Hi, we'd like our own mini camera quadcopter with propeller guards for the web shop. The buyers are beginners flying in the living room. Small drones come back to us for three reasons: they arrive broken, they break on the first evening, or the owner can't fix a small thing at home. Plan on 200,000 a year. The craft should leave the factory at about 13 dollars, without handset and charging lead.

It ships whole. Our mailer leaves 160 x 130 x 50 mm for the craft and whatever padding it needs. Keep it under 70 g in the air. It has to survive a 1 m drop onto a hard floor, and a sideways bump into a wall must not bring the blades into contact. It should hover for 6 minutes on one 3.7 V lithium cell; plan on 16 W in flight, everything included. The battery comes out by hand for charging and has to fit our USB charging lead, which ends in two round 1 mm pins, 2.54 mm apart. It travels by parcel, so it must pass UN 38.3. Owners should be able to change a propeller at home.

It flies from our 2.4 GHz handset and sends live video to a phone over WiFi. The pilot should be able to swing the view from straight down to straight up within 2 seconds. It should hold its place indoors by itself, notice walls ahead and on both sides, show its charge on the craft, and make clear in a dim room which end is the front.

---

**What the brief means in numbers**

Heights are from the floor.

- Drop: 0.07 kg x 9.81 x 1 m = 0.7 J, possibly all on one ring or foot.
- Energy: 16 W x 0.1 h = 1.6 Wh.
- Thrust: the rotors must lift 70 g and still climb and steer. I aim for 100 g at full throttle, 25 g each.

**Design decisions**

1. **Fixed rings that leave room for padding.** Folding arms would pack smaller, but they add four hinges where the drop load passes. Fixed rings fit the mailer. If they filled its 130 mm length they could be 65 mm across, with 48 mm propellers that need less power, but no padding would fit. I take 59 mm rings and 42 mm propellers, with rotors 81 mm apart across and 57 mm lengthwise. The craft is 140 x 116 mm, which leaves 10 mm at each side and 7 mm at each end.

2. **The guard is also the structure.** Clip-on guards would be loose parts to lose, and the motors would still need arms. Here each motor pod hangs from its ring on three spokes 120 degrees apart: two struts 1.3 mm wide, and a 3.6 mm arm that also covers the motor's leads. The ring is a hollow section from 22 to 28 mm high, closed by the upper shell. The blades turn inside that height, about 3 mm from the ring's inner wall, so a wall meets the ring first.

3. **Brushed motors, direct drive.** Brushless motors last longer, but each needs a three-phase driver. A brushed one needs a transistor and a diode, and the 13 dollar aim decides it. The motor is a 7 x 16 mm coreless type with two bronze bushes.
   - At 25 g (0.245 N) over a 42 mm disc, the ideal air power is about 2.1 W. At 39,000 rpm (4,084 rad/s) that is 0.5 mN m.
   - The motor gives 0.8 mN m rated and 1.2 peak. The difference has to cover blade drag. Whether the propeller then pulls 25 g isn't shown: measure it on a thrust stand, and change the blade's chord or pitch if it falls short.
   - Like hands sit on the diagonals, so their torques cancel in hover and can be unbalanced to yaw.

4. **Nylon propellers, pressed on.** PA6 fills a blade that thins to 0.35 mm at the tip. A blade of about 0.07 g at 11 mm radius pulls with some 13 N at full speed, or about 5 MPa at its root. The 0.97 mm bore grips the 1 mm shaft, and an owner can lever the propeller off.

5. **The camera carries its own servo.** A servo in the fuselage with a push rod would meet its dead centres within 180 degrees of travel. So a 2 g servo sits behind the lens, and its output is keyed into the left cheek: it turns itself and the housing.
   - Even 5 g at a 10 mm lever asks only 0.5 mN m, against 10 mN m rated.
   - At 120 degrees/s the full swing takes 1.5 s.
   - Seven thin cores leave through a hollow trunnion on the right, with slack in the cheek.
   - A lug stops the housing 3 degrees past each end.

6. **The battery slides in at the tail.** A belly hatch with a loose lead invites pinched wires, and the belly is needed for sensors. A 0.45 Ah cell holds 0.45 x 3.7 = 1.67 Wh, just above the 1.6 Wh needed, which leaves almost nothing for ageing or voltage sag. Cell and protection board are shut in a welded case, 20.3 x 9.8 x 56 mm before its ribs, with a ribbed grip. An off-centre rib lets it in only one way up. The flight board's plug has the charging lead's 1 mm pins at 2.54 mm. A sprung leaf in the floor holds the pack; I expect about 5 N to move it, besides the plug.

7. **Sensing from the belly.** A camera looking down and a barometer hold position. Three infrared sensors look ahead and to both sides from blisters whose undersides are 5 mm above the floor. From there the front beam passes under the tilting camera. Two white lights shine forward from the wing roots, a red one on the flight board shines back through a slot in the tail, and a two-digit display on the back shows the charge.

8. **Polypropylene where it gets hit.** Frame, upper shell, belly cover and battery case are impact PP, mostly 0.75 mm thick. ABS at the same wall would weigh about a sixth more and crack sooner. ABS goes where stiffness or glue matters: nose panel, camera housing and button.

9. **Two bosses locate the upper shell.** Its outer screws are 122 mm apart, and two PP mouldings never shrink quite alike. Two bosses beside the fuselage pilot the shell with 0.15 mm play; the other eight have 0.5 mm.

10. **Swapped leads do no electrical harm.** Motor leads run up the pod, under the arm and through the hollow web to 3 A plugs. Plugs that fit each other's sockets share one pin-out. Two shunts let the controller hold the motors to 8 A and cut them when a rotor is blocked.

**Making, at 200,000 a year**

- Injection moulding: sixteen plastic designs. Pod slots run out at the pod's ends, so the frame's tool needs no slides there.
- Flight board: four-layer FR4, etched and reflowed; through-hole parts are soldered afterwards.
- Foam pads: die-cut.
- Bought: motors, servo, camera modules, video board, cell, protection board, display, sensors, lights, switch, antenna, plugs, sockets and twenty identical 1.4 x 4 mm screws.

**Assembly**

1. Build the camera, flight board, belly and battery pack as units. Stake window and display into the upper shell.
2. Press the motors into the pods from below until three catches snap under each. Add feet and front lights.
3. Screw on the belly cover, with its leads up through the floor.
4. Lay in the camera and plug it in, screw down the flight board, and connect the leads.
5. Set on the upper shell, swing in the nose panel with its tabs first, and drive twelve screws from below.
6. Slide in the battery and press on the propellers.

For service, four screws free the belly cover, and spare lead length lets it come away still plugged in.

**Check against the brief**

The model that follows still lacks the guard bars and the larger cell called for below; both hold up its release.

- Mailer, 160 x 130 x 50 mm: met as modelled. The craft is 140 x 116 x 41 mm with the camera level, and 44 mm high at the worst point of its swing. With the camera level, just under 5 mm is left for padding above and below; whether that protects the craft is to be tested. Only 0.7 mm is free between pack and flight board, so a thicker cell would raise the back: check the fit again with the new cell.
- Under 70 g: estimated at 55 to 62 g before those two changes; to be weighed with them.
- 6 minutes at 16 W: missed with an aged cell, to be tested with a new one. It needs 96% of the cell's nominal energy, so an aged cell will fall short. The pack needs a larger cell, its capacity set by discharging aged cells at 16 W; the bay's size and the craft's weight then have to be worked out again.
- 1 m drop: to be tested, first on the thin struts. An upright fall lands on the feet, so the struts' bending with one foot taking the load has to be worked out, and their section enlarged if they break.
- Sideways bumps: a flat wall meets the rings first; whether they can bend through the 3 mm to the blades is to be tested. As propeller guards the rings miss the need: they are open above and below, so fingers and curtains can still reach the blades. Each ring needs bars above and below that keep a child's fingers out, the upper ones opening by hand and staying attached, so that the propellers can still be changed; their gaps, weight and lost thrust have to be worked out.
- Charging lead: pin size and spacing met, 1 mm at 2.54 mm. Pin length and polarity still have to be asked of the web shop; the pack's socket is 3.2 mm deep. The pack's socket has no key against a reversed lead, and reversed charging can set a lithium cell alight, so the protection board has a cut-off that blocks it; that is to be tested.
- Battery out by hand: to be tested for pull.
- UN 38.3: to be tested on the finished pack.
- Propeller change: by levering, without glue or screws; the force is to be tested. The two hands look alike, so each hand's spares come in their own bag, printed with the two corners they fit.
- View from straight down to straight up in 2 s: range met, 90 degrees each way from level; 1.5 s by the servo's rating, to be tested.
- Handset, video, position hold and wall sensing: to be tested in flight. Nothing looks backward.
- Charge display: fitted; whether it reads well through the tinted pane is to be tested.
- Front and tail lights: fitted. The white ones shine away from a pilot behind the craft, so the tail has a red one; whether the two colours make the front clear in a dim room is to be tested.
- 13 dollars: not costed. Parts, labour and tools for 200,000 a year have to be priced before release. Brushed motors, tools with few moving parts, bought modules and one screw size serve it. The price is brush wear, which limits motor life. How many hours the motors last is open and has to be measured. A worn motor's plug lies under the upper shell, so a way for owners to change it must be worked out too.

design.py (build123d, millimetres) builds the pieces and their assembly, and ends with product, the parts list, where each made piece names the folder of its shop programs. Its other words: bodies: what moves as one, the first standing still; joins: how the copies of a body hold; joints: a tree, each at 0 in the pose drawn; after: joints that move first; holds_by: the pair that keeps a setting, or hand, or load; stops: copies that meet at the end of a range; cables: drawn only; order: each copy with the way it comes from, and how far; show: about six seconds of the product at work; set: formed after fitting; comes_out: pulls right out; limbs: a latch, tab or flap that bends as part of its piece; yearly: how many are made in a year; spec: the ratings, loads, sizes and flows of such a product; turn: leaves its place by turning; drives: what moves each axis; balances: it walks, flies, swims or balances. Part 1 of 2:

FILE: design.py
"""D16 mini camera quadcopter: four guard rings, direct-drive rotors, a tilting nose camera and a slide-in battery."""

import functools
import math

from build123d import *


# Rotors and rings. The nose points to -y, so the craft's own left is +x.
ROTOR_X, ROTOR_Y = 40.5, 28.5
RING_R, RING_FOOT_R, BORE_R = 29.5, 27, 23.5
RING_TOP, SEAM_Z, BORE_SEAM_Z, RING_BOTTOM = 28, 26.8, 24.6, 22
BELL_ANGLE, BELL_R, RIM_R = 15, 4.3, 0.6
NOTCH_R, ROOT_R, ROOT_Y = 2.6, 5.5, 45
FAIRING_X, FAIRING_R, FAIRING_SWEEP, FAIRING_Y = 27, 20, 150, 4
LUG_CIRCLE, LUG_ANGLES, LUG_DROP, LUG_D = 26.6, (-60, 40), 0.4, 4.8
BAND_L, BAND_RISE = 16, 0.7  # the bumper on each ring's outboard wall
ABS_WALL, PP_WALL, BLISTER_WALL, SEAM_GAP, DRAFT = 1.05, 0.75, 0.9, 0.1, 0.6
PRESS, LIGHT_PRESS = 0.08, 0.04  # interference of large and of small press fits

# Fuselage: side profiles (y, z) on the centre line, at the crease and at the flank
HULL_X, CREASE_X, CREASE_R, CREASE_TAPER, FLANK_X, FLANK_DRAFT = 14.5, 11.7, 1.5, 0.014, 14.9, 1.5
HULL_ROWS = [
    ((-26, 11), (-24, 12.2), (-22, 15.2)),  # belly
    ((-38, 12.2), (-35, 14.8), (-33, 17.2)),
    ((-46, 17.5), (-43.2, 19.4), (-41, 21)),
    ((-49.2, 24), (-47.4, 24.4), (-44.8, 25)),
    ((-49.8, 29), (-48.4, 29), (-45.6, 29)),  # nose
    ((-48, 34), (-46.4, 33.4), (-43.8, 31.2)),
    ((-40, 38.8), (-39, 37.4), (-38, 32.4)),
    ((-25, 40.5), (-25, 39.1), (-25, 32.8)),
    ((-1, 40.6), (-1, 39.2), (-1, 31.8)),
    ((22, 39.1), (22, 37.3), (22, 30.4)),
    ((38, 37), (37, 34.4), (36, 29.8)),
    ((46.5, 33), (45, 31.2), (44, 28.8)),
    ((50, 26.8), (48.4, 26.8), (46.4, 26.4)),  # tail
    ((48.6, 19), (46.6, 19.6), (44.6, 20.6)),
    ((46.3, 12.7), (42.8, 14), (40, 16.6)),
    ((32, 11), (31, 12.2), (30, 15.2)),
]
HULL_TOP = max(row[0][1] for row in HULL_ROWS)
FLOOR_Z, CHIN_Y = 16, -35  # the belly cover's seam
FLOOR_TOP = FLOOR_Z + PP_WALL
PANEL_Y, PANEL_Z, CHEEK_Y = 0, 39, -18  # the nose panel's edge runs from the crease down to the cheek
TAB_X, TAB_W, TAB_L, TAB_Z = 4.5, 3, 3, 39
SLOT_X, SLOT_Y, BULKHEAD_Y = 10, -24, -22.5
WINDOW_W, WINDOW_L, WINDOW_Y, WINDOW_Z, REBATE = 11, 12.5, 16.8, 37.5, 0.35
# The window's two studs pass through the display's carrier, which fits them one way only, and are heat-staked under it
PANE_T, DISPLAY_Z, DISPLAY_T, DIGITS_L, STUD_Y, STUD_D, STAKE_D, STAKE_H = 1.1, WINDOW_Z - 1, 0.8, 7.6, 4.6, 1.2, 2.2, 0.55
STUDS = ((1.5, -STUD_Y), (0, STUD_Y))
BUTTON_Y, BUTTON_W, BUTTON_L, BUTTON_Z, DOT_PITCH = 31.5, 6.4, 2.6, 36.3, 2.1
BUTTON_PLAY = 0.3  # round the key, which stands on the flight board's switch

# Screws: 1.4 mm thread-forming pan heads in cored bosses
SCREW_D, SCREW_L, PILOT_D, CLEAR_D, HEAD_ROOM_D, HEAD_H, BOSS_D = 1.4, 4, 1.1, 1.6, 2.9, 1.2, 3.1
WELL_D = HEAD_ROOM_D + 2 * PP_WALL
# The upper shell is located by its two web bosses alone. Its other bosses and all its screws float, for the scatter in the two mouldings' shrinkage
SHELL_BOSS_D, SHELL_FLOAT, PILOT_PLAY, HEAD_D = 2.9, 0.5, 0.15, 2.7
LUG_SEAT = RING_BOTTOM - LUG_DROP + HEAD_H
WEB_SCREW_X, NOSE_SCREW, PILLAR_X, PILLAR_YS = 19.5, (7.4, -19.9), 11.7, (-13.5, 27)

# Pods, spokes and the 7 x 16 coreless motors
MOTOR_D, MOTOR_L, SHAFT_D, SHAFT_L, PROP_BORE = 7, 16, 1, 5, 0.97
POD_TOP, POD_WAIST, POD_BOTTOM, POD_R, POD_END_R, POD_MOUTH_D = 21, 15.7, 1.8, 4.8, 4.4, 7.4
MOTOR_TOP = POD_TOP - 0.8
SPOKE_Z, SPOKE_RISE, STRUT_W, ARM_W, CHANNEL_W, ARM_ANGLE = 16, 0.35, 1.3, 3.6, 1.8, 120
GROOVE_R, PAD_ZS, GRIP_RS = 4.45, (12.6, 17.6), (9, 19)
FOOT_D = 6
BEAD, BEAD_Z = 0.2, 2.5  # the foot cap's ring in its groove
SEAT_ZS, BARB_PITCH, CATCH = (14.7, 17.6), 3.5, 0.3  # the can's seat in the pod's closed hoop, the barbs on its ribs, and how far three catches reach under the can

# Nylon propeller: rows of radius, chord, lead of the chord's middle, blade angle and thickness; the pitch is 26 mm
PROP_D, HUB_D, HUB_Z, HUB_H, BLADE_Z, BLADE_CAMBER, NECK_RIBS = 42, 6.6, 23.4, 5.6, 2.6, 0.045, 6
BLADE_ROWS = [(2.7, 3, 0, 36, 0.9), (5, 4.6, -0.2, 33, 0.8), (8, 7, -0.5, 27, 0.7), (11, 7.8, -0.6, 21, 0.65), (14, 7.3, -0.5, 17, 0.6), (17, 6, -0.2, 14, 0.55),
              (19.5, 4.4, 0.1, 12, 0.5), (20.6, 2.9, 0.3, 11, 0.4), (PROP_D / 2, 1.4, 0.4, 11, 0.35)]
BLADE_EDGE = 0.22  # the land left on both edges

# Camera: its own z is the line of sight, its own y is up
TILT_Y, TILT_Z, TILT_RANGE = -38.5, 29, 90
CAM_W, CAM_H, CAM_CHAMFER, CAM_FRONT, CAM_BACK = 18.6, 17.6, 3, 5.2, 13.5
BARREL_D, BARREL_L, BEZEL_D, COVER_D, COVER_T, LENS_D = 17, 11.4, 14.4, 12.5, 1, 4
TRUNNION_D, TRUNNION_X, SHOULDER_X, HUB_X, KEY, PEG_D, PEG_Y = 5, 12, 9.95, 8.3, 5.2, 1.6, 5.9
STOP_W, STOP_RS, STOP_X = 1.6, (3.7, 5.7), 10.85  # the lug beside the hub that ends the tilt just past its range
HUB_JOURNAL = SLOT_X + 0.2 - HUB_X
SERVO_L, SERVO_T, SERVO_XS, SERVO_NOSE, SPLINE_D, SPLINE_FLATS = 15, 8, (-6.8, 6.9), 4.1, 3, 2.2  # 2 g servo

# Battery pack with a 701840 pouch cell
PACK_W, PACK_L, BOX_L, PACK_H, PACK_WALL, PACK_Z, BAY_X, TAIL_Y = 20.3, 56, 47.75, 9.8, PP_WALL, 16.8, 10.35, 50
CELL_W, CELL_L, CELL_T, CELL_Y, CELL_TAB_X, CELL_TAB_Z, CELL_TAB_W = 18, 40, 7, 5.4, 5.3, 6.5, 3
CUSHION_W, CUSHION_L, CUSHION_PITCH, RIDGE_H, WELD_T = 16, 6, 24, 0.5, 0.2
GRIP_YS, GRIP_RISE, KEY_RIB_X, KEY_RIB_H = (50, 52, 54), 0.6, 6.5, 1.2
CONTACT_D, CONTACT_PITCH, CONTACT_Z, CONTACT_Y, CONNECTOR_W = 1, 2.54, 7, -1.8, 7
GUARD_YS = (3.6, 4.4)  # the protection board's faces
LATCH_W, LATCH_T, LATCH_ROOT_T, LATCH_ROOT, LATCH_BARB, LATCH_PRELOAD, LATCH_STOP_Z, LATCH_SWING = 9, 2, 2.8, 31, 1, 0.3, 13.6, 3.6
RAILS, RAIL_LIP, RAIL_TOP, PACK_STOP_Z = ((5, 7), (19.2, 23.5), (33, 41.5)), 1.4, 27.9, 21.5

# Flight board, with 1.25 mm PicoBlade sockets (x, y, angle, poles) for signals, a 1 mm JST SH socket for the servo and 1.2 mm Pico-EZmate sockets for the motors.
# Sockets of one series and pole count have one pin-out, so no plug fits where it would do harm
BOARD_Z, BOARD_T, BOARD_X, BOARD_YS, BOARD_TAPER_Y, BOARD_TAIL_X = 28.5, 0.8, 13.3, (-16.8, 41), 29.5, 7
BOARD_NOTCH_X, BOARD_NOTCH_YS = 10.9, (-11.2, -6.1)
BOARD_TOP = BOARD_Z + BOARD_T
PIN_PITCH, PIN_OFFSET, SOCKET_H, PLUG_TOP, SOCKET_X, SENSOR_SOCKET_X, RISER_X = 1.25, 0.45, 4.2, 5.2, 8.5, 10.3, 11.7
SOCKETS = {
    "left light": (SOCKET_X, -8.8, 90, 2), "right light": (-SOCKET_X, -8.8, -90, 2),
    "left sensor": (SENSOR_SOCKET_X, 2.6, 90, 3), "right sensor": (-SENSOR_SOCKET_X, 2.6, -90, 3),
    "front sensor": (1, -14.4, 0, 3),
    "video": (SOCKET_X, 15.9, 90, 5), "display": (-SOCKET_X, 15.3, -90, 4),
}
SERVO_SOCKET_AT, SERVO_PITCH, SERVO_SOCKET_W, SERVO_SOCKET_ENDS, SERVO_SOCKET_H, SERVO_PLUG_TOP = (-5.7, -14.1), 1, 5, (-1, 1.9), 4.25, 6.3
MOTOR_SOCKET_X, MOTOR_SOCKET_YS, MOTOR_PITCH, MOTOR_SOCKET_H, MOTOR_SOCKET_ENDS = 9.15, (-3.4, 8.6), 1.2, 1.4, (-2.5, 2)
ANTENNA_AT, BAROMETER_AT, FOAM_W, FOAM_WINDOW, FOAM_T, FOAM_R = (7.2, -15), (0, 37.6), 5.4, 2.9, 2, 0.4
SWITCH_W, SWITCH_BODY_H, SWITCH_H, SWITCH_STEM_D, SWITCH_TRAVEL = 4.5, 2.7, 5, 2.3, 0.25

# Belly: video board, flow camera, and obstacle sensors in blisters that reach below the camera's sweep; lights under the wing roots
VIDEO_W, VIDEO_L, VIDEO_T, VIDEO_Y, VIDEO_Z, VIDEO_PEGS = 15, 28, 0.8, 7.5, 12.6, ((5.5, 0), (5.5, -12))
VIDEO_FRONT, VIDEO_KEEPER_YS, CAMERA_PLUG_X, CAMERA_PITCH = VIDEO_Y - VIDEO_L / 2, (-2, 15.5), -5.2, 0.8
FLOW_Y, FLOW_Z, FLOW_H, FLOW_LENS_D = -11, 12.6, 2.4, 3.6
SENSOR_W, SENSOR_L, SENSOR_H, SENSOR_Z, CARRIER_T, CARRIER_H = 6, 3.5, 3, 5.9, 0.8, 7.5
SENSORS = {"left sensor": (10.4, 0, 90), "right sensor": (-10.4, 0, -90), "front sensor": (0, -18.1, 0)}
LIGHT_X, LIGHT_Y, LIGHT_W, LIGHT_L, LIGHT_H = 16.9, -41.1, 3.8, 2.4, 1.4
LIGHT_Z = RING_BOTTOM + PP_WALL
# The red tail light stands on a tongue of the flight board (half width, end), behind a slot in the upper shell
BOARD_TONGUE, TAIL_LIGHT, TAIL_LIGHT_Y, TAIL_SLOT_W, TAIL_SLOT_Z = (2.5, 46), (3, 2, 1), 44.8, 5, 31.5
LEAD_D, CORE_D, FINE_D = 0.6, 0.4, 0.3  # AWG 28, 32 and 36
CORE_PITCH, CORE_COLOURS = CORE_D + 0.05, ("red", "black", "yellow", "white")
FLEX_T, FLEX_Z, FLOOR_SLOT_X, CHEEK_LANE, SENSOR_RISER_Y = 0.3, VIDEO_Z + 1.3, 26.4, -TRUNNION_X - 0.75, -9

SIDES = (1, -1)
ROTORS = [(x * ROTOR_X, y * ROTOR_Y) for x in SIDES for y in (-1, 1)]
ROTOR_NAMES, ROTOR_HANDS, BLADE_ANGLES = ("front left", "rear left", "front right", "rear right"), (-1, 1, 1, -1), (97, 53, -21, 107)
LUGS = [(x * (ROTOR_X + LUG_CIRCLE * math.cos(a)), y * (ROTOR_Y - LUG_CIRCLE * math.sin(a))) for x in SIDES for y in SIDES for a in map(math.radians, LUG_ANGLES)]
WEB_SCREWS = [(side * WEB_SCREW_X, 0) for side in SIDES]
SHELL_SCREWS = LUGS + WEB_SCREWS
NOSE_SCREWS = [(side * NOSE_SCREW[0], NOSE_SCREW[1]) for side in SIDES]
PILLARS = [(side * PILLAR_X, y) for y in PILLAR_YS for side in SIDES]
UP, DOWN = (Align.CENTER, Align.CENTER, Align.MIN), (Align.CENTER, Align.CENTER, Align.MAX)


# ---------------------------------------------------------------- Drafted features

def slope(degrees):
    return math.tan(math.radians(degrees))


def drafted(outline, root, tip, draft=DRAFT):
    """The outline at height root, drawn toward tip and narrowing by the draft."""
    solid = Solid.extrude_taper(outline.face(), (0, 0, abs(tip - root)), draft)
    return (solid if (tip > root) == (solid.center().Z > 0) else solid.mirror(Plane.XY)).moved(Pos(Z=root))


def pin(d, root, tip, draft=DRAFT):
    """A round boss or core pin along z, d across at its tip."""
    length = abs(tip - root)
    return Solid.make_cone(d / 2 + length * slope(draft), d / 2, length, Plane((0, 0, root), z_dir=(0, 0, tip - root)))


def pad(xs, ys, root, tip, radius=0.0, draft=DRAFT):
    """A rib, pad or pocket along z that spans xs and ys at its tip."""
    grow = abs(tip - root) * slope(draft)
    with BuildSketch() as outline:
        with Locations((sum(xs) / 2, sum(ys) / 2)):
            Rectangle(abs(xs[1] - xs[0]) + 2 * grow, abs(ys[1] - ys[0]) + 2 * grow)
        if radius:
            fillet(outline.vertices(), radius + grow)
    return drafted(outline.sketch, root, tip, draft)


def block(xs, ys, zs):
    """A plain box between two values of x, y and z."""
    return Solid.make_box(*(abs(b - a) for a, b in (xs, ys, zs)), Plane((min(xs), min(ys), min(zs))))


def about(middle, size):
    return middle - size / 2, middle + size / 2


def both(shape):
    """A feature of the left side, and its twin on the right."""
    return [shape, shape.mirror(Plane.YZ)]


def at_rotors(shape):
    """A feature drawn about the front left rotor's axis, mirrored to all four rotors."""
    front = shape.moved(Pos(ROTOR_X, -ROTOR_Y))
    return both(front) + both(front.mirror(Plane.XZ))


def turned(points):
    """A solid of revolution about z through the points (radius, z)."""
    with BuildPart() as part:
        with BuildSketch(Plane.XZ):
            Polygon(*points, align=None)
        revolve(axis=Axis.Z)
    return part.part


def prism(points, xs):
    """A side outline (y, z) drawn along x."""
    with BuildPart() as part:
        with BuildSketch(Plane.YZ.offset(xs[0])):
            Polygon(*points, align=None)
        extrude(amount=xs[1] - xs[0], dir=(1, 0, 0))
    return part.part


# ---------------------------------------------------------------- The skin

def hull_section(column, x, taper, inset):
    """One closed side profile of the fuselage, moved inward by inset."""
    run = [0]
    for a, b in zip(HULL_ROWS, HULL_ROWS[1:]):
        run.append(run[-1] + math.dist(a[1], b[1]))
    spots = [Vector(0, *row[column]) for row in HULL_ROWS]
    outer = Edge.make_spline(spots, [Vector(0, -1, 0)] * 2, parameters=run, scale=False)
    spots = [p + outer.tangent_at(p).cross(Vector(inset, 0, 0)) for p in spots]
    spots = [p + Vector(x - taper * p.Y, 0, 0) for p in spots]
    skin = Edge.make_spline(spots, [Vector(taper, -1, 0)] * 2, parameters=run, scale=False)
    return Wire([skin, Edge.make_line(spots[-1], spots[0])])


@functools.cache
def hull(wall=0.0):
    """The fuselage's skin, or the room that lies wall inside it: a crowned middle, chamfered shoulders, drafted flanks."""
    spine = hull_section(0, 0, 0, wall)
    creases = [hull_section(1, side * (CREASE_X - 0.7 * wall), side * CREASE_TAPER, wall) for side in SIDES]
    flanks = [hull_section(2, side * (FLANK_X - 0.7 * wall), 0, wall) for side in SIDES]
    half, lean = HULL_X - wall, 20 * slope(FLANK_DRAFT)
    flank = [(half - lean, SEAM_Z - 20), (half, SEAM_Z), (half - lean, SEAM_Z + 20)]
    with BuildPart() as body:
        add(Solid.make_loft([creases[0], spine, creases[1]]))
        add([Solid.make_loft(pair, ruled=True) for pair in zip(creases, flanks)])
        if not wall:
            fillet([e for e in body.edges() if abs(abs(e.center().X) - CREASE_X) < 1], CREASE_R)
        with BuildSketch(Plane.XZ):
            Polygon(*flank, *[(-x, z) for x, z in flank[::-1]], align=None)
        extrude(amount=60, both=True, mode=Mode.INTERSECT)
    return body.part


@functools.cache
def wing_plan(inset=0.0):
    """The four rings and the webs between them, seen from above: blended into the fuselage, with a round notch on each side."""
    centre, radius = Vector(ROTOR_X, ROTOR_Y), RING_R - inset
    root = Vector(ROTOR_X - math.sqrt((RING_R + ROOT_R) ** 2 - (ROOT_Y + ROOT_R - ROTOR_Y) ** 2), ROOT_Y + ROOT_R)
    notch = Vector(ROTOR_X + math.sqrt((RING_R + NOTCH_R) ** 2 - ROTOR_Y**2), 0)
    at_root, at_notch = (centre + (blend - centre).normalized() * radius for blend in (root, notch))
    with BuildSketch() as plan:
        with BuildLine():
            flank = RadiusArc((root.X, ROOT_Y - inset), at_root, -ROOT_R - inset) + ThreePointArc(at_root, centre + Vector(radius, 0), at_notch)
            mirror(flank, Plane.XZ)
            RadiusArc(at_notch, (at_notch.X, -at_notch.Y), -NOTCH_R - inset)
            mirror(about=Plane.YZ)
            for side in SIDES:
                Line((-root.X, side * (ROOT_Y - inset)), (root.X, side * (ROOT_Y - inset)))
        make_face()
    return plan.sketch


@functools.cache
def wing_top(wall=0.0):
    """The left wing's upper skin, or the room under it: a plate that sweeps up to the shoulder, with two bell mouths."""
    top, radius, inner_x = RING_TOP - wall, FAIRING_R + wall, 10
    rise = radius - math.sqrt(radius**2 - (FAIRING_X - inner_x) ** 2)
    throat = BORE_R + wall / math.cos(math.radians(BELL_ANGLE))
    with BuildPart() as wing:
        with BuildSketch(Plane.XZ.offset(-FAIRING_Y)):
            with BuildLine():
                Polyline((FAIRING_X, top), (90, top), (90, 20), (inner_x, 20), (inner_x, top + rise))
                RadiusArc((inner_x, top + rise), (FAIRING_X, top), -radius)
            make_face()
        revolve(axis=Axis((FAIRING_X - FAIRING_SWEEP, FAIRING_Y, 0), (0, 0, 1)))
        add(block((inner_x + 1, 80), (-70, 70), (0, 60)), mode=Mode.INTERSECT)
        with Locations(*[(x, y, BORE_SEAM_Z - 5) for x, y in ROTORS[:2]]):
            Cone(throat - 5 * slope(BELL_ANGLE), throat + 15 * slope(BELL_ANGLE), 20, align=UP, mode=Mode.SUBTRACT)
        mouths = wing.faces().filter_by(GeomType.CONE).edges()
        fillet([e for e in mouths if e.bounding_box().min.Z > top - 0.01], BELL_R - wall)
        if wall:
            extrude(wing_plan(wall), 60, mode=Mode.INTERSECT)
        else:
            with BuildPart(mode=Mode.INTERSECT):
                extrude(wing_plan().moved(Pos(Z=SEAM_Z)), 30)
                with Locations(*[(x, y, BORE_SEAM_Z) for x, y in ROTORS[:2]]):
                    Cylinder(RING_FOOT_R, SEAM_Z - BORE_SEAM_Z, align=UP)
            split(bisect_by=Plane.YZ.offset(HULL_X - 0.7))
            rim = [f for f in wing.faces() if abs(f.normal_at().Z) < 0.01 and f.center().X > HULL_X]
            fillet([e for f in rim for e in f.edges() if e.bounding_box().min.Z > top - 0.01], RIM_R)
    return wing.part


@functools.cache
def wing_under(wall=0.0):
    """The wings' lower skin, which leans inward below the seam, or the room inside it."""
    top, ledge, land = SEAM_Z - SEAM_GAP, 0.2, 0.4
    lean = math.atan2(RING_R - ledge - RING_FOOT_R, top - land - RING_BOTTOM)
    plan = wing_plan(ledge + wall / math.cos(lean))
    with BuildPart() as wings:
        add(drafted(plan, top - land, RING_BOTTOM + wall, math.degrees(lean)))
        extrude(plan.moved(Pos(Z=top - land)), land, dir=(0, 0, 1))
    return wings.part


def nose_zone(gap=0.0, half_width=HULL_X + SEAM_GAP / 2):
    """The part of the fuselage that the nose panel takes; with a gap, the opening for it in the upper shell."""
    lean = (50 - PANEL_Z) * slope(3)
    edge = [(CHEEK_Y + gap, TILT_Z - gap), (PANEL_Y + gap, PANEL_Z - gap), (PANEL_Y + gap + lean, 50), (-60, 50)]
    foot = [(-60, 20), (CHEEK_Y + gap - 0.5, 20)] if gap else [(-60, TILT_Z)]
    return prism(edge + foot, about(0, 2 * half_width))


def camera_slot(wall=0.0, end=BULKHEAD_Y, tip=42):
    """The slot between the cheeks, which widens downward; with a wall, the walls round it as well."""
    return pad(about(0, 2 * (SLOT_X + wall)), (-60, end + wall), 8, tip, 1.2 + wall)


def tilt_bearing():
    """The seats between cheeks and camera: a round one for the trunnion on the right; a square one for the hub, and a sector for the stop lug, on the left."""
    with BuildPart() as seats:
        with BuildSketch(Plane.YZ):
            with Locations((TILT_Y, TILT_Z)):
                Circle(TRUNNION_D / 2 + 0.1)
        extrude(amount=-TRUNNION_X - 0.4)
        with BuildSketch(Plane.YZ):
            with Locations((TILT_Y, TILT_Z)):
                Circle(STOP_RS[1] + 0.25)
            with Locations((TILT_Y - STOP_W / 2 - 0.3, TILT_Z)):
                Rectangle(2 * STOP_RS[1], 3 * STOP_RS[1], align=(Align.MIN, Align.CENTER), mode=Mode.INTERSECT)
        extrude(amount=STOP_X + 0.3)
        add(block((1, TRUNNION_X + 1), about(TILT_Y, KEY + 0.04), about(TILT_Z, KEY + 0.1)))
    return seats.part


def bearing_pads(root, tip, reach=TRUNNION_X):
    """What backs the cheeks round the tilt seats."""
    front = TILT_Y - KEY / 2 - 1.2
    return [pad((-reach, 0), (front, 2 * TILT_Y - front), root, tip), pad((1, reach), (front, TILT_Y + STOP_RS[1] + 1.3), root, tip)]


def bearing_ties(root, tip):
    """Ribs from the pads to the cheeks' outer walls: behind and under the hub, and ahead of the trunnion."""
    inner, outer = STOP_X + 0.5, HULL_X - 0.5
    return [pad((side * inner, side * outer), about(TILT_Y + y, 0.9), root, tip) for side, y in ((1, KEY / 2 + 0.3), (1, -0.6), (-1, -KEY / 2 - 0.6))]


# ---------------------------------------------------------------- Shells

@functools.cache
def upper_skin():
    with BuildPart() as skin:
        add(hull())
        split(bisect_by=Plane.XY.offset(SEAM_Z))
        add(both(wing_top()))
    return skin.part


def upper_room(wall=PP_WALL):
    with BuildPart() as room:
        add(hull(wall))
        add(both(wing_top(wall)))
    return room.part


def button_outline(grow=0.0):
    with BuildSketch() as outline:
        SlotOverall(BUTTON_W + 2 * grow, BUTTON_L + 2 * grow)
    return outline.sketch


def window_recess(gap=0.0):
    return pad(about(0, WINDOW_W + 2 * gap), about(WINDOW_Y, WINDOW_L + 2 * gap), 43, WINDOW_Z, 0.6 + gap, 1)


def battery_lead_in():
    """The slope under the tail's lip that guides the pack in, and the notch that takes its rib only one way up."""
    with BuildPart() as way:
        add(prism([(TAIL_Y - 4, SEAM_Z - 1), (TAIL_Y + 1, SEAM_Z - 1), (TAIL_Y + 1, SEAM_Z + 1.3)], about(0, 2 * BAY_X)))
        add(pad(about(KEY_RIB_X, PACK_WALL + 0.8), (TAIL_Y - 4, TAIL_Y + 1), SEAM_Z - 1, SEAM_Z + KEY_RIB_H + 0.3, draft=3))
    return way.part


def shell_boss(root):
    """A screw boss of the upper shell, with a lead-in."""
    with BuildPart() as boss:
        add(pin(SHELL_BOSS_D, root, LUG_SEAT + PP_WALL))
        chamfer(boss.edges().sort_by(Axis.Z)[0], 0.25)
    return boss.part


def light_keepers(root):
    """Two pins of the upper shell that stand over the lights."""
    return both(pin(1.2, root, LIGHT_Z + LIGHT_H + 0.1).moved(Pos(LIGHT_X + 1, LIGHT_Y)))


def make_upper_shell():
    """Ring tops, wings and the fuselage's back, in one PP moulding."""
    with BuildPart() as room:
        add(upper_room())
        # display frame, button guide and pads for the nose panel's tabs
        add(pad(about(0, WINDOW_W + 2), about(WINDOW_Y, WINDOW_L + 2), 42, DISPLAY_Z, 1), mode=Mode.SUBTRACT)
        add(drafted(button_outline(BUTTON_PLAY + 1).moved(Pos(Y=BUTTON_Y)), 41, BUTTON_Z), mode=Mode.SUBTRACT)
        add(both(pad(about(TAB_X, TAB_W), (PANEL_Y - 1, PANEL_Y + TAB_L + 0.5), 42, TAB_Z + 0.05)), mode=Mode.SUBTRACT)
        with Locations(*SHELL_SCREWS):
            add(shell_boss(32), mode=Mode.SUBTRACT)
        add(light_keepers(32), mode=Mode.SUBTRACT)
    with BuildPart() as shell:
        add(upper_skin())
        with Locations(*SHELL_SCREWS):
            add(shell_boss(SEAM_Z + 0.1))
        add(light_keepers(SEAM_Z + 0.1))
        add(room.part, mode=Mode.SUBTRACT)
        with Locations(*ROTORS):  # a land at the bell mouths' lower edges
            add(pin(2 * BORE_R + 0.2, SEAM_Z, BORE_SEAM_Z - 1), mode=Mode.SUBTRACT)
        add(nose_zone(SEAM_GAP), mode=Mode.SUBTRACT)
        add(window_recess(0.05), mode=Mode.SUBTRACT)
        add(window_recess(REBATE).cut(hull().moved(Pos(Z=-REBATE))), mode=Mode.SUBTRACT)
        add(battery_lead_in(), mode=Mode.SUBTRACT)
        add(pad(about(0, TAIL_SLOT_W), (TAIL_Y - 4, TAIL_Y + 1), SEAM_Z - 1, TAIL_SLOT_Z, draft=3), mode=Mode.SUBTRACT)  # the tail light's slot runs out at the battery's mouth, so that no slide is needed
        add(block(about(0, WINDOW_W - 1.6), about(WINDOW_Y, WINDOW_L - 1.6), (30, 40)), mode=Mode.SUBTRACT)
        extrude(button_outline(BUTTON_PLAY).moved(Pos(0, BUTTON_Y, 30)), 12, mode=Mode.SUBTRACT)
        add(drafted(button_outline(BUTTON_PLAY + 0.5).moved(Pos(Y=BUTTON_Y)), BUTTON_Z - 0.1, BUTTON_Z + 0.9, 35), mode=Mode.SUBTRACT)  # lead-in for the key
        tip, r = LUG_SEAT + SCREW_L, PILOT_D / 2
        with Locations(*LUGS):
            add(turned([(0, LUG_SEAT), (r + 0.02, LUG_SEAT), (r - 0.03, tip), (0.2, tip + 0.5), (0, tip + 0.5)]), mode=Mode.SUBTRACT)
        with Locations(*WEB_SCREWS):
            add(pin(PILOT_D - 0.05, LUG_SEAT, RING_TOP + 0.2), mode=Mode.SUBTRACT)
    return shell.part


def make_nose_panel():
    """The hood over the camera, with the upper cheeks, two tabs and two screw bosses."""
    with BuildPart() as room:
        add(hull(ABS_WALL))
        add(pad(about(0, 2 * (SLOT_X + 1.05)), (-60, BULKHEAD_Y + 1.05), 42, TILT_Z - 1, 2), mode=Mode.SUBTRACT)
        add(bearing_pads(42, TILT_Z - 1), mode=Mode.SUBTRACT)
        add(both(pad(about(TAB_X, TAB_W), (PANEL_Y - 3.5, PANEL_Y + 1), 42, TAB_Z - ABS_WALL)), mode=Mode.SUBTRACT)
        for x, y in NOSE_SCREWS:
            add(pin(BOSS_D, 42, TILT_Z - 1).moved(Pos(x, y)), mode=Mode.SUBTRACT)
            add(pad(about(x, ABS_WALL), (BULKHEAD_Y + 0.5, y - 1), 42, TILT_Z - 1), mode=Mode.SUBTRACT)
    with BuildPart() as panel:
        add(hull())
        add(room.part, mode=Mode.SUBTRACT)
        add(nose_zone(), mode=Mode.INTERSECT)
        add(both(block(about(TAB_X, TAB_W), (PANEL_Y - 3.5, PANEL_Y + TAB_L), (TAB_Z - ABS_WALL, TAB_Z))))
        add(camera_slot(end=SLOT_Y), mode=Mode.SUBTRACT)
        add(camera_slot() & hull(ABS_WALL), mode=Mode.SUBTRACT)
        add(tilt_bearing(), mode=Mode.SUBTRACT)
        rear, top = TILT_Y + KEY / 2, TILT_Z + KEY / 2  # the hub's seat opens to the rear, since the panel swings down about its tabs
        add(prism([(TILT_Y, TILT_Z - 1), (rear + 1.3, TILT_Z - 1), (rear, top + 0.05), (TILT_Y, top + 0.05)], (SLOT_X, TRUNNION_X + 1)), mode=Mode.SUBTRACT)
        add(both(block(about(TAB_X, 0.6), (PANEL_Y - 2.8, PANEL_Y - 0.6), (TAB_Z + 0.7, 42))), mode=Mode.SUBTRACT)
        with Locations(*NOSE_SCREWS):
            add(pin(PILOT_D - 0.1, TILT_Z - 1, TILT_Z + 6), mode=Mode.SUBTRACT)
    return panel.part


def spoke_z(radius):
    """The height of the spokes' upper edge."""
    return SPOKE_Z + (radius - POD_R) * SPOKE_RISE


def spoke(width, inner_depth, outer_depth):
    """A spoke along +x, which runs out under the ring."""
    inner, outer, end = POD_R - 0.6, BORE_R + 0.1, RING_FOOT_R - 0.4
    with BuildPart() as part:
        add(turned([(inner, spoke_z(inner)), (inner, spoke_z(inner) - inner_depth), (outer, spoke_z(outer) - outer_depth), (end, RING_BOTTOM + 0.2), (end, spoke_z(outer)), (outer, spoke_z(outer))]))
        add(pad((0, RING_R), about(0, width - 0.15), RING_BOTTOM + 1, PAD_ZS[0] - 1), mode=Mode.INTERSECT)
    return part.part


def arm_channel():
    """The open underside of the arm, where the motor's leads lie between two pairs of ribs that grip them."""
    inner, outer = POD_R - 1, RING_R
    with BuildPart() as channel:
        with BuildSketch(Plane.XZ):
            Polygon((inner, 10), (outer, 10), (outer, spoke_z(outer) - 0.8), (inner, spoke_z(inner) - 0.8), align=None)
        extrude(amount=ARM_W, both=True)
        add(pad((0, outer + 1), about(0, CHANNEL_W - 0.1), 9, RING_TOP), mode=Mode.INTERSECT)
        for radius in GRIP_RS:
            for side in SIDES:
                add(pad(about(radius, PP_WALL), (side * (LEAD_D - 0.02), side * ARM_W), spoke_z(radius), spoke_z(radius) - 3), mode=Mode.SUBTRACT)
    return channel.part


def lead_grooves():
    """Two grooves inside the pod, open to the outside below the spokes. The slots run out at the pod's mouth, so that no slide is needed."""
    with BuildPart() as grooves:
        with PolarLocations(0, 2, ARM_ANGLE, 2 * ARM_ANGLE):
            add(pad((1, GROOVE_R), about(0, CHANNEL_W), 0, MOTOR_TOP - 0.4))
            add(pad((1, POD_R + 2), about(0, CHANNEL_W + 0.18), 0, PAD_ZS[0]))
    return grooves.part


def pod_rib():
    """One of the round-headed ribs fore and aft on a pod."""
    with BuildPart() as rib:
        add(turned([(0, PAD_ZS[0]), (0.6, PAD_ZS[0]), (0.68, POD_WAIST), (0.65, PAD_ZS[1]), (0, PAD_ZS[1])]))
        fillet(rib.edges().group_by(Axis.Z)[-1], 0.55)
    return rib.part


def make_pod():
    """The front left motor pod with its two struts and its arm, about the rotor's axis."""
    seat, mouth, pad_r, can_end = (MOTOR_D - PRESS) / 2, POD_MOUTH_D / 2, POD_R + 0.5, MOTOR_TOP - MOTOR_L
    with BuildPart() as pod:
        with BuildSketch(Plane.XZ) as section:
            Polygon((mouth, POD_BOTTOM), (POD_END_R, POD_BOTTOM), (POD_R - 0.15, POD_BOTTOM + 1.8), (POD_R, POD_WAIST), (POD_END_R - 0.05, POD_TOP), (2.2, POD_TOP), (2.2, MOTOR_TOP), (seat - 0.025, MOTOR_TOP), (seat, SEAT_ZS[1]),
                    (seat, SEAT_ZS[0] + 1), (seat + 0.015, SEAT_ZS[0]), (MOTOR_D / 2 + 0.04, SEAT_ZS[0] - 1.5), (mouth - 0.02, BEAD_Z + 0.5), (mouth + BEAD, BEAD_Z), (mouth - 0.01, BEAD_Z - 0.4), align=None)
            fillet(section.vertices().group_by(Axis.Y)[-1].sort_by(Axis.X)[-1], 0.4)
        revolve(axis=Axis.Z)
        with BuildPart():  # pads that bridge the grooves and close the seat's hoop
            add(turned([(POD_R - 0.6, PAD_ZS[0]), (pad_r - 0.1, PAD_ZS[0]), (pad_r, POD_WAIST), (pad_r - 0.1, PAD_ZS[1] - 0.4), (POD_R - 0.6, PAD_ZS[1] + 0.2)]))
            with BuildSketch():
                with PolarLocations(POD_R, 2, ARM_ANGLE, 2 * ARM_ANGLE):
                    Rectangle(3, ARM_W - 0.4)
                with PolarLocations(POD_R, 1):
                    Rectangle(3, STRUT_W + 0.4)
            extrude(amount=POD_TOP, mode=Mode.INTERSECT)
        with PolarLocations(POD_R + 0.1, 2, 90):
            add(pod_rib())
        with BuildPart():  # three barbed crush ribs steady the motor's lower end and catch under it; they strip off the core
            catch = MOTOR_D / 2 - CATCH
            barbs = [spot for k in range(3) for spot in ((seat, can_end - 0.02 + k * BARB_PITCH), (seat - 0.045, can_end - 0.3 + (k + 1) * BARB_PITCH))]
            add(turned([(mouth + 0.1, BEAD_Z + 0.4), (catch, can_end - 0.35), (catch, can_end - 0.1), *barbs, (seat + 0.025, SEAT_ZS[0]), (mouth + 0.1, SEAT_ZS[0])]))
            with PolarLocations(0, 3, 60):
                add(pad((catch - 0.5, POD_R), about(0, 1.6), POD_WAIST, POD_BOTTOM, draft=1.5), mode=Mode.INTERSECT)
        with PolarLocations(0, 2, 0, -2 * ARM_ANGLE):
            add(spoke(STRUT_W, 2.9, 1.5))
        with Locations(Rot(Z=ARM_ANGLE)):
            add(spoke(ARM_W, 2.5, 2.5))
            add(arm_channel(), mode=Mode.SUBTRACT)
        add(lead_grooves(), mode=Mode.SUBTRACT)
        with PolarLocations(0, 2, ARM_ANGLE, 2 * ARM_ANGLE):  # the windows run out at the pod's top, so that no slide is needed
            add(block((GROOVE_R - 0.01, POD_R + 1), about(0, CHANNEL_W), (PAD_ZS[1], POD_TOP)), mode=Mode.SUBTRACT)
    return pod.part


def ring_bore(wall=0.0):
    """The bore of a ring's lower half, which carries the bell mouth's slope on; with a wall, the ring's inner wall as well."""
    top = BORE_SEAM_Z - SEAM_GAP
    foot, head = BORE_R - 0.3 + wall, BORE_R + wall * 0.9
    return turned([(0, RING_BOTTOM - 1), (foot, RING_BOTTOM - 1), (foot, RING_BOTTOM), (head, top), (0, top)]) if not wall else pin(2 * head, RING_BOTTOM - 1, top)


def light_window():
    """The slot under the wing's root that a light shines through."""
    return block(about(LIGHT_X, LIGHT_W - 0.6), (LIGHT_Y - 8, LIGHT_Y - LIGHT_L / 2 + 0.1), (RING_BOTTOM - 1, LIGHT_Z + 0.9))


def ring_band(wall=0.0):
    """The front left ring's bumper about the rotor's axis, or the room inside it."""
    top, foot, rim = SEAM_Z - 0.6, RING_FOOT_R + BAND_RISE - 0.6 * wall, RING_R - 0.28 - 1.1 * wall
    with BuildPart() as band:
        add(turned([(foot - 1.1, RING_BOTTOM + wall), (foot, RING_BOTTOM + wall), (rim - 0.05, top - 1.4), (rim, top), (foot - 1.1, top)]))
        add(pad((BORE_R, RING_R + 1), about(0, BAND_L - 2 * wall), SEAM_Z, RING_BOTTOM - 1, draft=3), mode=Mode.INTERSECT)
    return band.part


def battery_mouth():
    return pad(about(0, 2 * BAY_X), (RAILS[-1][1] + 1.5, TAIL_Y + 6), SEAM_Z + 1, FLOOR_TOP, draft=3)


def rail_column(ys):
    """The plan of one length of the rail that holds the battery down, drawn through the floor."""
    return pad((BAY_X - RAIL_LIP, HULL_X), ys, FLOOR_Z - 1, RAIL_TOP, draft=3)


def rail_throat(ys):
    """The room under the rail's lip, with its lead-in, and the floor's window below it."""
    front, rear = ys[0] - 2, ys[1] + 2
    ramp = [(front, FLOOR_Z - 1), (front, SEAM_Z), (ys[1] - 1.2, SEAM_Z), (ys[1] + 0.2, SEAM_Z + 0.7), (rear, SEAM_Z + 0.7), (rear, FLOOR_Z - 1)]
    return pad((VIDEO_W / 2 - 0.1, BAY_X), (ys[0] - 0.8, ys[1] + 0.8), FLOOR_Z - 1, RAIL_TOP) & prism(ramp, (0, HULL_X))


def latch():
    """The battery's detent: a tapered leaf in the floor, whose 45 degree ramp presses on the rear edge of the cell's box. A cross bar and two deep ribs hold its root.
    The pack goes in or comes out with about 5 N besides its plug."""
    leaf, root, barb, bar, rib = FLOOR_TOP - LATCH_T, FLOOR_TOP - LATCH_ROOT_T, FLOOR_TOP + LATCH_BARB, LATCH_ROOT - 2.9, VIDEO_W / 2 - 0.3
    foot = BOX_L - (PACK_Z - FLOOR_TOP) - LATCH_PRELOAD
    crest, tip, rib_end = foot + LATCH_BARB, foot + 5, RAILS[-1][1] + 2
    with BuildPart() as detent:
        under = [(LATCH_ROOT - 1, root), (LATCH_ROOT, root), (LATCH_ROOT + 10, leaf), (tip, leaf)]
        add(prism([*under, (tip, leaf + 1), (crest + 0.4, barb), (crest, barb), (foot, FLOOR_TOP), (LATCH_ROOT - 1, FLOOR_TOP)], about(0, LATCH_W)))
        add(pad(about(0, 2 * rib - 0.2), (bar + 0.05, LATCH_ROOT), FLOOR_Z + 0.1, root))
        with BuildPart():
            add(both(pad((LATCH_W / 2 + 1.3, rib), (bar, rib_end), FLOOR_Z + 0.1, root - 0.6)))
            add(prism([(LATCH_ROOT + 5, root - 0.6), (rib_end + 1, root - 1), (rib_end + 1, leaf + 0.2)], about(0, VIDEO_W)), mode=Mode.SUBTRACT)
    return detent.part


def frame_room(wall=PP_WALL):
    """The room inside the tub and the hollow wings of the lower frame, before bosses and ribs."""
    with BuildPart() as wings:
        add(wing_under(wall))
        add(at_rotors(ring_band(wall)))
        with Locations(*ROTORS):
            add(ring_bore(wall), mode=Mode.SUBTRACT)
        add(pad(about(0, 2 * HULL_X - 0.1), (-60, CHEEK_Y), FLOOR_Z, TILT_Z), mode=Mode.SUBTRACT)
    with BuildPart() as room:
        add(hull(wall))
        split(bisect_by=Plane.XY.offset(FLOOR_Z + wall))
        add(wings.part)
        add(camera_slot(wall), mode=Mode.SUBTRACT)
    return room.part


def make_lower_frame():
    """Ring bottoms, spokes, pods and the fuselage's tub, in one PP moulding."""
    seat_top, lug_bottom = LUG_SEAT + PP_WALL, RING_BOTTOM - LUG_DROP
    with BuildPart() as room:
        add(frame_room())
        with Locations(*LUGS):
            add(pin(LUG_D - 0.1, RING_BOTTOM, seat_top), mode=Mode.SUBTRACT)
            add(pin(SHELL_BOSS_D + SHELL_FLOAT, SEAM_Z, seat_top))
        with Locations(*WEB_SCREWS):  # collars that pilot the upper shell
            collar, bore = seat_top + 1.3, (SHELL_BOSS_D + PILOT_PLAY) / 2
            add(pin(LUG_D - 0.1, RING_BOTTOM, collar), mode=Mode.SUBTRACT)
            add(turned([(0, seat_top), (bore, seat_top), (bore + 0.01, collar - 0.4), (bore + 0.3, collar), (0, collar)]))
        add(bearing_pads(FLOOR_Z - 3, TILT_Z + 1, TRUNNION_X - 0.1), mode=Mode.SUBTRACT)
        add(bearing_ties(FLOOR_Z - 3, TILT_Z + 1), mode=Mode.SUBTRACT)
        add(both(block((HULL_X - 0.1, LIGHT_X + LIGHT_W / 2 + PP_WALL), (LIGHT_Y - 8, LIGHT_Y + LIGHT_L / 2 + PP_WALL), (RING_BOTTOM, LIGHT_Z + LIGHT_H + 0.2))), mode=Mode.SUBTRACT)
        add(both(block(about(LIGHT_X, LIGHT_W - PRESS), about(LIGHT_Y, LIGHT_L - PRESS), (LIGHT_Z, LIGHT_Z + 2))))
    with BuildPart() as frame:
        add(hull())
        with BuildPart(mode=Mode.INTERSECT):
            add(prism([(-60, FLOOR_Z), (60, FLOOR_Z), (60, SEAM_Z - SEAM_GAP), (CHEEK_Y - 0.2, SEAM_Z - SEAM_GAP), (CHEEK_Y - 0.4, TILT_Z), (-60, TILT_Z)], (-20, 20)))
        add(wing_under())
        add(at_rotors(ring_band()))
        with Locations(*LUGS):
            add(pin(LUG_D, SEAM_Z - 0.6, lug_bottom, 1))
        with Locations(*WEB_SCREWS):
            add(pin(LUG_D, RING_BOTTOM + 0.3, lug_bottom, 1))
        with Locations(*ROTORS):
            add(ring_bore(), mode=Mode.SUBTRACT)
        add(room.part, mode=Mode.SUBTRACT)
        add(at_rotors(make_pod()))
        # pillars for the board and the nose panel, the battery's rails and braced stop, and the rib behind its plug
        with Locations(*PILLARS):
            add(pin(BOSS_D, FLOOR_Z + 0.3, BOARD_Z))
        for y in PILLAR_YS:
            add(both(pad((PILLAR_X, HULL_X - 0.6), about(y, PP_WALL), FLOOR_Z + 0.3, RING_BOTTOM + 0.5)))
        add(pad(about(0, 2 * BAY_X), about(PILLAR_YS[1], BOSS_D + 1), BOARD_Z + 1, FLOOR_TOP), mode=Mode.SUBTRACT)
        for ys in RAILS:
            add(both(pad((BAY_X + 0.4, HULL_X - 0.6), about(sum(ys) / 2, PP_WALL), FLOOR_Z + 0.3, RING_BOTTOM + 0.5)))
            add(both(rail_column(ys) & pad((0, BAY_X + PP_WALL), (0, TAIL_Y), FLOOR_Z + 0.3, RAIL_TOP)))
        add(pad(about(0, 2 * HULL_X - 1.2), (0.04 - PP_WALL, 0.04), FLOOR_Z + 0.3, PACK_STOP_Z))
        add(both(pad((0, 8.4), about(0, PP_WALL), FLOOR_Z + 0.3, PACK_STOP_Z).moved(Location((7, -0.4), -38))))
        add(pad(about(0, CONNECTOR_W), (2 * CONTACT_Y - 0.15 - PP_WALL, 2 * CONTACT_Y - 0.15), FLOOR_Z + 0.3, BOARD_Z - 2))
        add(prism([(2 * CONTACT_Y - 0.5, FLOOR_Z + 0.3), (2 * CONTACT_Y - 0.5, BOARD_Z - 3), (2 * CONTACT_Y - 3.5, FLOOR_Z + 0.3)], about(0, PP_WALL)))
        with Locations(*NOSE_SCREWS):
            add(pin(WELL_D, FLOOR_Z + 0.3, TILT_Z))
        add(camera_slot(), mode=Mode.SUBTRACT)
        add(tilt_bearing(), mode=Mode.SUBTRACT)
        add(battery_mouth(), mode=Mode.SUBTRACT)
        add(both(light_window()), mode=Mode.SUBTRACT)
        # floor: a window for the belly's leads, ahead of the battery; one over the video board; the detent's slots
        with BuildSketch(Plane.XY.offset(FLOOR_Z - 1)) as windows:
            with Locations((0, -11.5)):
                Rectangle(17, 8)
            with Locations((0, SENSOR_RISER_Y)):
                Rectangle(21, 3)
            with Locations((SOCKETS["front sensor"][0], -16)):
                Rectangle(4, 4)
            with Locations((0, 14.5)):
                Rectangle(VIDEO_W, 27)
            fillet(windows.vertices(), 0.8)
            with Locations(*[(side * (LATCH_W + 1.2) / 2, LATCH_ROOT + 10) for side in SIDES]):
                SlotOverall(20, 1.2, rotation=90)
        extrude(amount=1 + PP_WALL, mode=Mode.SUBTRACT)
        for ys in RAILS:
            add(both(rail_throat(ys)), mode=Mode.SUBTRACT)
        add(latch())
        # keepers over the video board, the flow camera and the sensors
        for y in VIDEO_KEEPER_YS:
            add(both(pad((VIDEO_W / 2 - 1.2, VIDEO_W / 2 + 0.5), about(y, 1), FLOOR_TOP, VIDEO_Z + VIDEO_T + 0.05)))
        add(block(about(0, 1.2), (FLOW_Y, FLOW_Y + 4), (FLOOR_Z, FLOOR_TOP)))
        add(pad(about(0, 1.1), (FLOW_Y + 0.1, FLOW_Y + 1.1), FLOOR_Z + 0.1, FLOW_Z + FLOW_H + 0.05))
        for place, end in zip(sensor_places(), (1, -1, -1)):
            add(pad(about(end * (SENSOR_W / 2 - 0.8), 1), about(SENSOR_L / 2 - CARRIER_T / 2, 1.2), FLOOR_Z + 0.1 - SENSOR_Z, CARRIER_H + 0.05).moved(place))
        with BuildSketch(Plane.XY.offset(RING_BOTTOM - 3)):  # the motors' plugs pass here
            with Locations(*[(side * FLOOR_SLOT_X, 0) for side in SIDES]):
                SlotOverall(13.6, 4.4, rotation=90)
        extrude(amount=4.5, mode=Mode.SUBTRACT)
        with Locations(*SHELL_SCREWS):
            add(pin(HEAD_D + SHELL_FLOAT, lug_bottom - 1, LUG_SEAT), mode=Mode.SUBTRACT)
            add(pin(SCREW_D + SHELL_FLOAT, lug_bottom, seat_top + 0.5), mode=Mode.SUBTRACT)
        with Locations(*NOSE_SCREWS):
            add(pin(HEAD_ROOM_D, FLOOR_Z - 1, TILT_Z - PP_WALL), mode=Mode.SUBTRACT)
            add(pin(CLEAR_D, TILT_Z - 2, TILT_Z + 1), mode=Mode.SUBTRACT)
        with Locations(*PILLARS):
            add(pin(PILOT_D - 0.05, BOARD_Z, BOARD_Z - 4.5), mode=Mode.SUBTRACT)
            add(pin(PILOT_D - 0.05, FLOOR_Z, FLOOR_Z + 4.5), mode=Mode.SUBTRACT)
    return frame.part


def sensor_places():
    return [Location((x, y, SENSOR_Z), angle) for x, y, angle in SENSORS.values()]


def sensor_blister():
    """The housing of an obstacle sensor under the belly; the sensor looks along -y."""
    with BuildPart() as blister:
        add(pad(about(0, SENSOR_W + 2 * BLISTER_WALL), about(0, SENSOR_L + 2 * BLISTER_WALL), 14.5 - SENSOR_Z, -BLISTER_WALL, 1))
        fillet(blister.faces().sort_by(Axis.Z)[0].edges(), 0.6)
    return blister.part


def sensor_pocket():
    """The seat of an obstacle sensor, which is open upward, and the window that it looks through."""
    with BuildPart() as pocket:
        Box(SENSOR_W - PRESS, SENSOR_L - PRESS, SENSOR_H, align=UP)
        add(pad(about(0, SENSOR_W), about(0, SENSOR_L), CARRIER_H + 1, SENSOR_H - 0.5, draft=1))
        add(pad(about(0, SENSOR_W - 1.4), (-SENSOR_L / 2 - BLISTER_WALL - 0.05, 0), FLOOR_Z + 1 - SENSOR_Z, 0, draft=3))
    return pocket.part


def latch_notch():
    """Room for the battery's detent to bend down; its floor stops the leaf."""
    return pad(about(0, LATCH_W + 1.2), (LATCH_ROOT, TAIL_Y), FLOOR_Z + 1, LATCH_STOP_Z, draft=4)


def belly_vents():
    with BuildPart() as vents:
        with BuildSketch(Plane.XY.offset(8)):
            with Locations((0, VIDEO_Y + 2)):
                with GridLocations(2.4, 0, 4, 1):
                    SlotOverall(18, 1.2, rotation=90)
        extrude(amount=VIDEO_Z - 8.2)
    return vents.part


def make_belly_cover():
    """The tray under the frame, whose front edge is the chin. All else on it is."""
    with BuildPart() as room:
        add(hull(PP_WALL))
        add(pad((-20, 20), (BULKHEAD_Y + 0.3, BULKHEAD_Y + 0.3 + PP_WALL), 9, FLOOR_Z + 1), mode=Mode.SUBTRACT)
        with Locations((0, FLOW_Y)):
            add(pin(FLOW_LENS_D + 2 * PP_WALL, 9, FLOW_Z), mode=Mode.SUBTRACT)
        with Locations(*[(side * x, y + VIDEO_Y) for side in SIDES for x, y in (*VIDEO_PEGS, (VIDEO_PEGS[0][0], VIDEO_L / 2 - 2))]):
            add(pin(PEG_D + 0.8, 9, VIDEO_Z), mode=Mode.SUBTRACT)
        with Locations(*PILLARS, *NOSE_SCREWS):
            add(pin(WELL_D + 0.1, 9, FLOOR_Z + 1), mode=Mode.SUBTRACT)
    with BuildPart() as cover:
        add(hull())
        split(bisect_by=Plane.XY.offset(FLOOR_Z), keep=Keep.BOTTOM)
        with Locations(*sensor_places()):
            add(sensor_blister())
        add(room.part, mode=Mode.SUBTRACT)
        add(pad(about(0, 2 * SLOT_X + 0.6), (-60, CHIN_Y), 8, FLOOR_Z + 1, 2), mode=Mode.SUBTRACT)
        add(latch_notch(), mode=Mode.SUBTRACT)
        with Locations(*sensor_places()):
            add(sensor_pocket(), mode=Mode.SUBTRACT)
        add(belly_vents(), mode=Mode.SUBTRACT)
        with Locations((0, FLOW_Y, FLOW_Z + 0.1)):
            Cylinder((FLOW_LENS_D - LIGHT_PRESS) / 2, 4, align=DOWN, mode=Mode.SUBTRACT)
        with Locations(*[(x, y + VIDEO_Y, VIDEO_Z) for x, y in VIDEO_PEGS]):
            add(peg(1.6))
        with Locations(*PILLARS):
            add(pin(HEAD_ROOM_D, 9, FLOOR_Z - PP_WALL), mode=Mode.SUBTRACT)
            add(pin(CLEAR_D, FLOOR_Z - 2, FLOOR_Z + 1), mode=Mode.SUBTRACT)
        with Locations(*NOSE_SCREWS):
            add(pin(HEAD_ROOM_D + 0.1, 9, FLOOR_Z + 1), mode=Mode.SUBTRACT)
    return cover.part

def peg(length):
    """A locating peg with a lead-in."""
    with BuildPart() as part:
        Cylinder(PEG_D / 2, length, align=UP)
        chamfer(part.edges().sort_by(Axis.Z)[-1], 0.3)
    return part.part


def make_foot_cap():
    """A soft plug for the pod's mouth, with a ring that springs into the pod's groove, slotted three ways for the leads."""
    spigot_top, r = MOTOR_TOP - MOTOR_L - 0.1, POD_MOUTH_D / 2 + 0.1
    with BuildPart() as foot:
        with BuildSketch(Plane.XZ) as section:
            Polygon((0, 0), (FOOT_D / 2, 0), (FOOT_D / 2 + 0.1, 1), (POD_END_R - 0.3, 1.2), (POD_END_R - 0.2, POD_BOTTOM), (r, POD_BOTTOM), (r - 0.01, BEAD_Z - 0.4), (r + BEAD, BEAD_Z), (r - 0.02, BEAD_Z + 0.5),
                    (r - 0.75, spigot_top), (r - 1.5, spigot_top), (r - 1.6, 1.2), (0, 1.2), align=None)
            fillet(section.vertices().group_by(Axis.Y)[0].sort_by(Axis.X)[-1], 0.7)
        revolve(axis=Axis.Z)
        with PolarLocations(0, 3):
            add(block((1, POD_R), about(0, CHANNEL_W), (POD_BOTTOM + 0.15, spigot_top + 1)), mode=Mode.SUBTRACT)
    return foot.part


def make_display_window(staked=True):
    """A tinted pane that lies flush in the fuselage's back. Its staked studs clamp the shell's ledge between pane and display; as moulded they are plain and longer."""
    seat = DISPLAY_Z - DISPLAY_T
    with BuildPart() as window:
        with BuildSketch(Plane.XY.offset(WINDOW_Z)):
            with Locations((0, WINDOW_Y)):
                RectangleRounded(WINDOW_W, WINDOW_L, 0.6)
        extrude(amount=5)
        add(pad(about(0, WINDOW_W - 2 * PANE_T), about(WINDOW_Y, 2 * STUD_Y), WINDOW_Z - 0.5, 41, 1, 1) & hull().moved(Pos(Z=-PANE_T)), mode=Mode.SUBTRACT)  # cored to an even wall
        with Locations(*[(x, WINDOW_Y + y) for x, y in STUDS]):
            add(pin(STUD_D, 42, seat))
            if staked:
                add(pin(STAKE_D, seat, seat - STAKE_H))
            else:
                add(pin(STUD_D - 0.04, seat, seat - STAKE_H * (STAKE_D / (STUD_D - 0.02)) ** 2))
        add(hull(), mode=Mode.INTERSECT)
    return window.part


def make_power_button():
    """An oval key with three dots, flush with the back. It is pressed on the switch's stem, and two legs beside the switch keep it square."""
    stem_top, hub_end = BOARD_TOP + SWITCH_H, BOARD_TOP + SWITCH_BODY_H + SWITCH_TRAVEL + 0.35
    flange = stem_top + ABS_WALL
    with BuildPart() as button:
        add(drafted(button_outline(), flange, flange + 4))
        add(hull().moved(Pos(Y=-BUTTON_Y)), mode=Mode.INTERSECT)
        add(drafted(button_outline(0.9), flange, stem_top))
        add(pin(SWITCH_STEM_D + 1.8, flange - 0.5, hub_end))
        add(pad(about(0, SWITCH_W + 2.4), about(0, 1.8), flange - 0.5, hub_end - 1.6))
        add(pad(about(0, SWITCH_W + 0.3), about(0, 3), BOARD_TOP, hub_end), mode=Mode.SUBTRACT)
        bore = (SWITCH_STEM_D - LIGHT_PRESS) / 2
        add(turned([(0, hub_end), (bore + 0.25, hub_end), (bore, hub_end + 0.3), (bore, stem_top), (0, stem_top)]), mode=Mode.SUBTRACT)
        with Locations((0, 0, BUTTON_Z + 1.2)):
            with GridLocations(DOT_PITCH, 0, 3, 1):
                Cylinder(0.35, 2, align=UP, mode=Mode.SUBTRACT)
    return button.part


# ---------------------------------------------------------------- Rotors

def blade_line(row, hand, side=0, reach=1.0):
    """Points of a blade's aerofoil from the leading to the trailing edge: its camber line, or with side its upper or lower face."""
    radius, chord, lead, angle, thickness = row
    along = Vector(0, hand * math.cos(math.radians(angle)), math.sin(math.radians(angle)))
    middle = Vector(radius, hand * lead, BLADE_Z + lead * slope(angle))
    stations = ((reach, 0.15), (0.8, 0.8), (0.3, 1), (-0.3, 0.97), (-0.7, 0.78), (-reach, 0))  # kept full toward the trailing edge, so that it fills
    return [middle + along * t * chord / 2 + Vector(0, 0, BLADE_CAMBER * chord * (1 - t * t) + side * (BLADE_EDGE + full * (thickness - BLADE_EDGE)) / 2 / abs(along.Y)) for t, full in stations]


def make_propeller(hand):
    """Two twisted, tapering blades on a hollow domed hub with a ribbed neck; hand is 1 for anticlockwise, seen from above."""
    sections = []
    for row in BLADE_ROWS:
        upper, lower = blade_line(row, hand, 1), blade_line(row, hand, -1)
        sections.append(Wire([Edge.make_spline(upper), Edge.make_line(upper[-1], lower[-1]), Edge.make_spline(lower[::-1]), Edge.make_line(lower[0], upper[0])]))
    r, shaft_end, neck = HUB_D / 2, MOTOR_TOP + SHAFT_L - HUB_Z, HUB_Z - POD_TOP - 0.2
    with BuildPart() as propeller:
        with BuildSketch(Plane.XZ):
            with BuildLine():
                Polyline((0, HUB_H), (0, 0), (r, 0), (r - 0.05, HUB_H - 1.9))
                Spline((r - 0.05, HUB_H - 1.9), (r - 1.2, HUB_H - 0.5), (0, HUB_H), tangents=((-0.05, 1), (-1, 0)))
            make_face()
        revolve(axis=Axis.Z)
        with PolarLocations(0, 2):
            add(Solid.make_loft(sections))
        add(turned([(1.5, 0), (r - 0.8, 0), (r - 0.85, HUB_H - 2.6), (1.55, HUB_H - 2.4)]), mode=Mode.SUBTRACT)
        add(pin(2.96, 0, -neck))
        with PolarLocations(0, NECK_RIBS, 30):
            add(pad((1, r - 0.8), about(0, 0.7), HUB_H - 2.2, 0.3 - neck))
        add(turned([(0, -neck), (0.75, -neck), (PROP_BORE / 2, 0.3 - neck), (PROP_BORE / 2, shaft_end), (0, shaft_end)]), mode=Mode.SUBTRACT)
    return propeller.part


def make_cw_propeller():
    return make_propeller(-1)


def make_ccw_propeller():
    return make_propeller(1)


def make_motor_can():
    """Steel can, magnet, two bronze bushes and the brush cap; z = 0 is the front face."""
    r, bush = MOTOR_D / 2, SHAFT_D / 2 + 0.02
    return turned([(bush, 0.6), (1.3, 0.6), (1.3, 0), (r - 0.3, 0), (r, -0.3), (r, -MOTOR_L), (0, -MOTOR_L), (0, -14.4), (r - 0.4, -14.4), (r - 0.4, -0.6), (2.4, -0.6), (2.4, -11.8), (bush, -11.8)][::-1])


def make_motor_rotor():
    """Shaft, commutator and the self-supporting cup winding."""
    r = SHAFT_D / 2
    return turned([(0, SHAFT_L), (0, -14.3), (1, -14.3), (1, -13), (2.95, -13), (2.95, -1.2), (2.55, -1.2), (2.55, -12.1), (r, -12.1), (r, SHAFT_L - 0.1), (r - 0.1, SHAFT_L)])


# ---------------------------------------------------------------- Camera

def camera_outline(inset=0.0):
    with BuildSketch() as outline:
        Rectangle(CAM_W - 2 * inset, CAM_H - 2 * inset)
        chamfer(outline.vertices(), CAM_CHAMFER - 0.6 * inset)
    return outline.sketch


def trunnions(side):
    """The half of the shoulders and of the hollow trunnion that lies on one side of the housing's seam."""
    wall = CAM_W / 2 - 0.5
    with BuildPart() as part:
        with BuildSketch():
            Polygon((-wall, 0), (-wall, 3.5), (-SHOULDER_X, 3.5), (-SHOULDER_X, TRUNNION_D / 2), (0.3 - TRUNNION_X, TRUNNION_D / 2), (-TRUNNION_X, TRUNNION_D / 2 - 0.2), (-TRUNNION_X, 0), align=None)
            with Locations((wall, 0)):
                Rectangle(SHOULDER_X - wall, 3.5, align=Align.MIN)
        revolve(axis=Axis.X, revolution_arc=180 * side)
    return part.part


def trunnion_bores():
    with BuildPart() as bores:
        with BuildSketch(Plane.YZ.offset(-1)):
            Circle(TRUNNION_D / 2 - ABS_WALL)
        extrude(amount=-TRUNNION_X)
        with Locations(Plane.YZ.offset(-TRUNNION_X)):  # the mouth is flared for the leads
            Cone(TRUNNION_D / 2 - ABS_WALL + 0.35, TRUNNION_D / 2 - ABS_WALL - 0.05, 0.8, align=UP)
        with BuildSketch(Plane.YZ.offset(1)):
            Circle(TRUNNION_D / 2 + 0.1)
        extrude(amount=TRUNNION_X)
    return bores.part
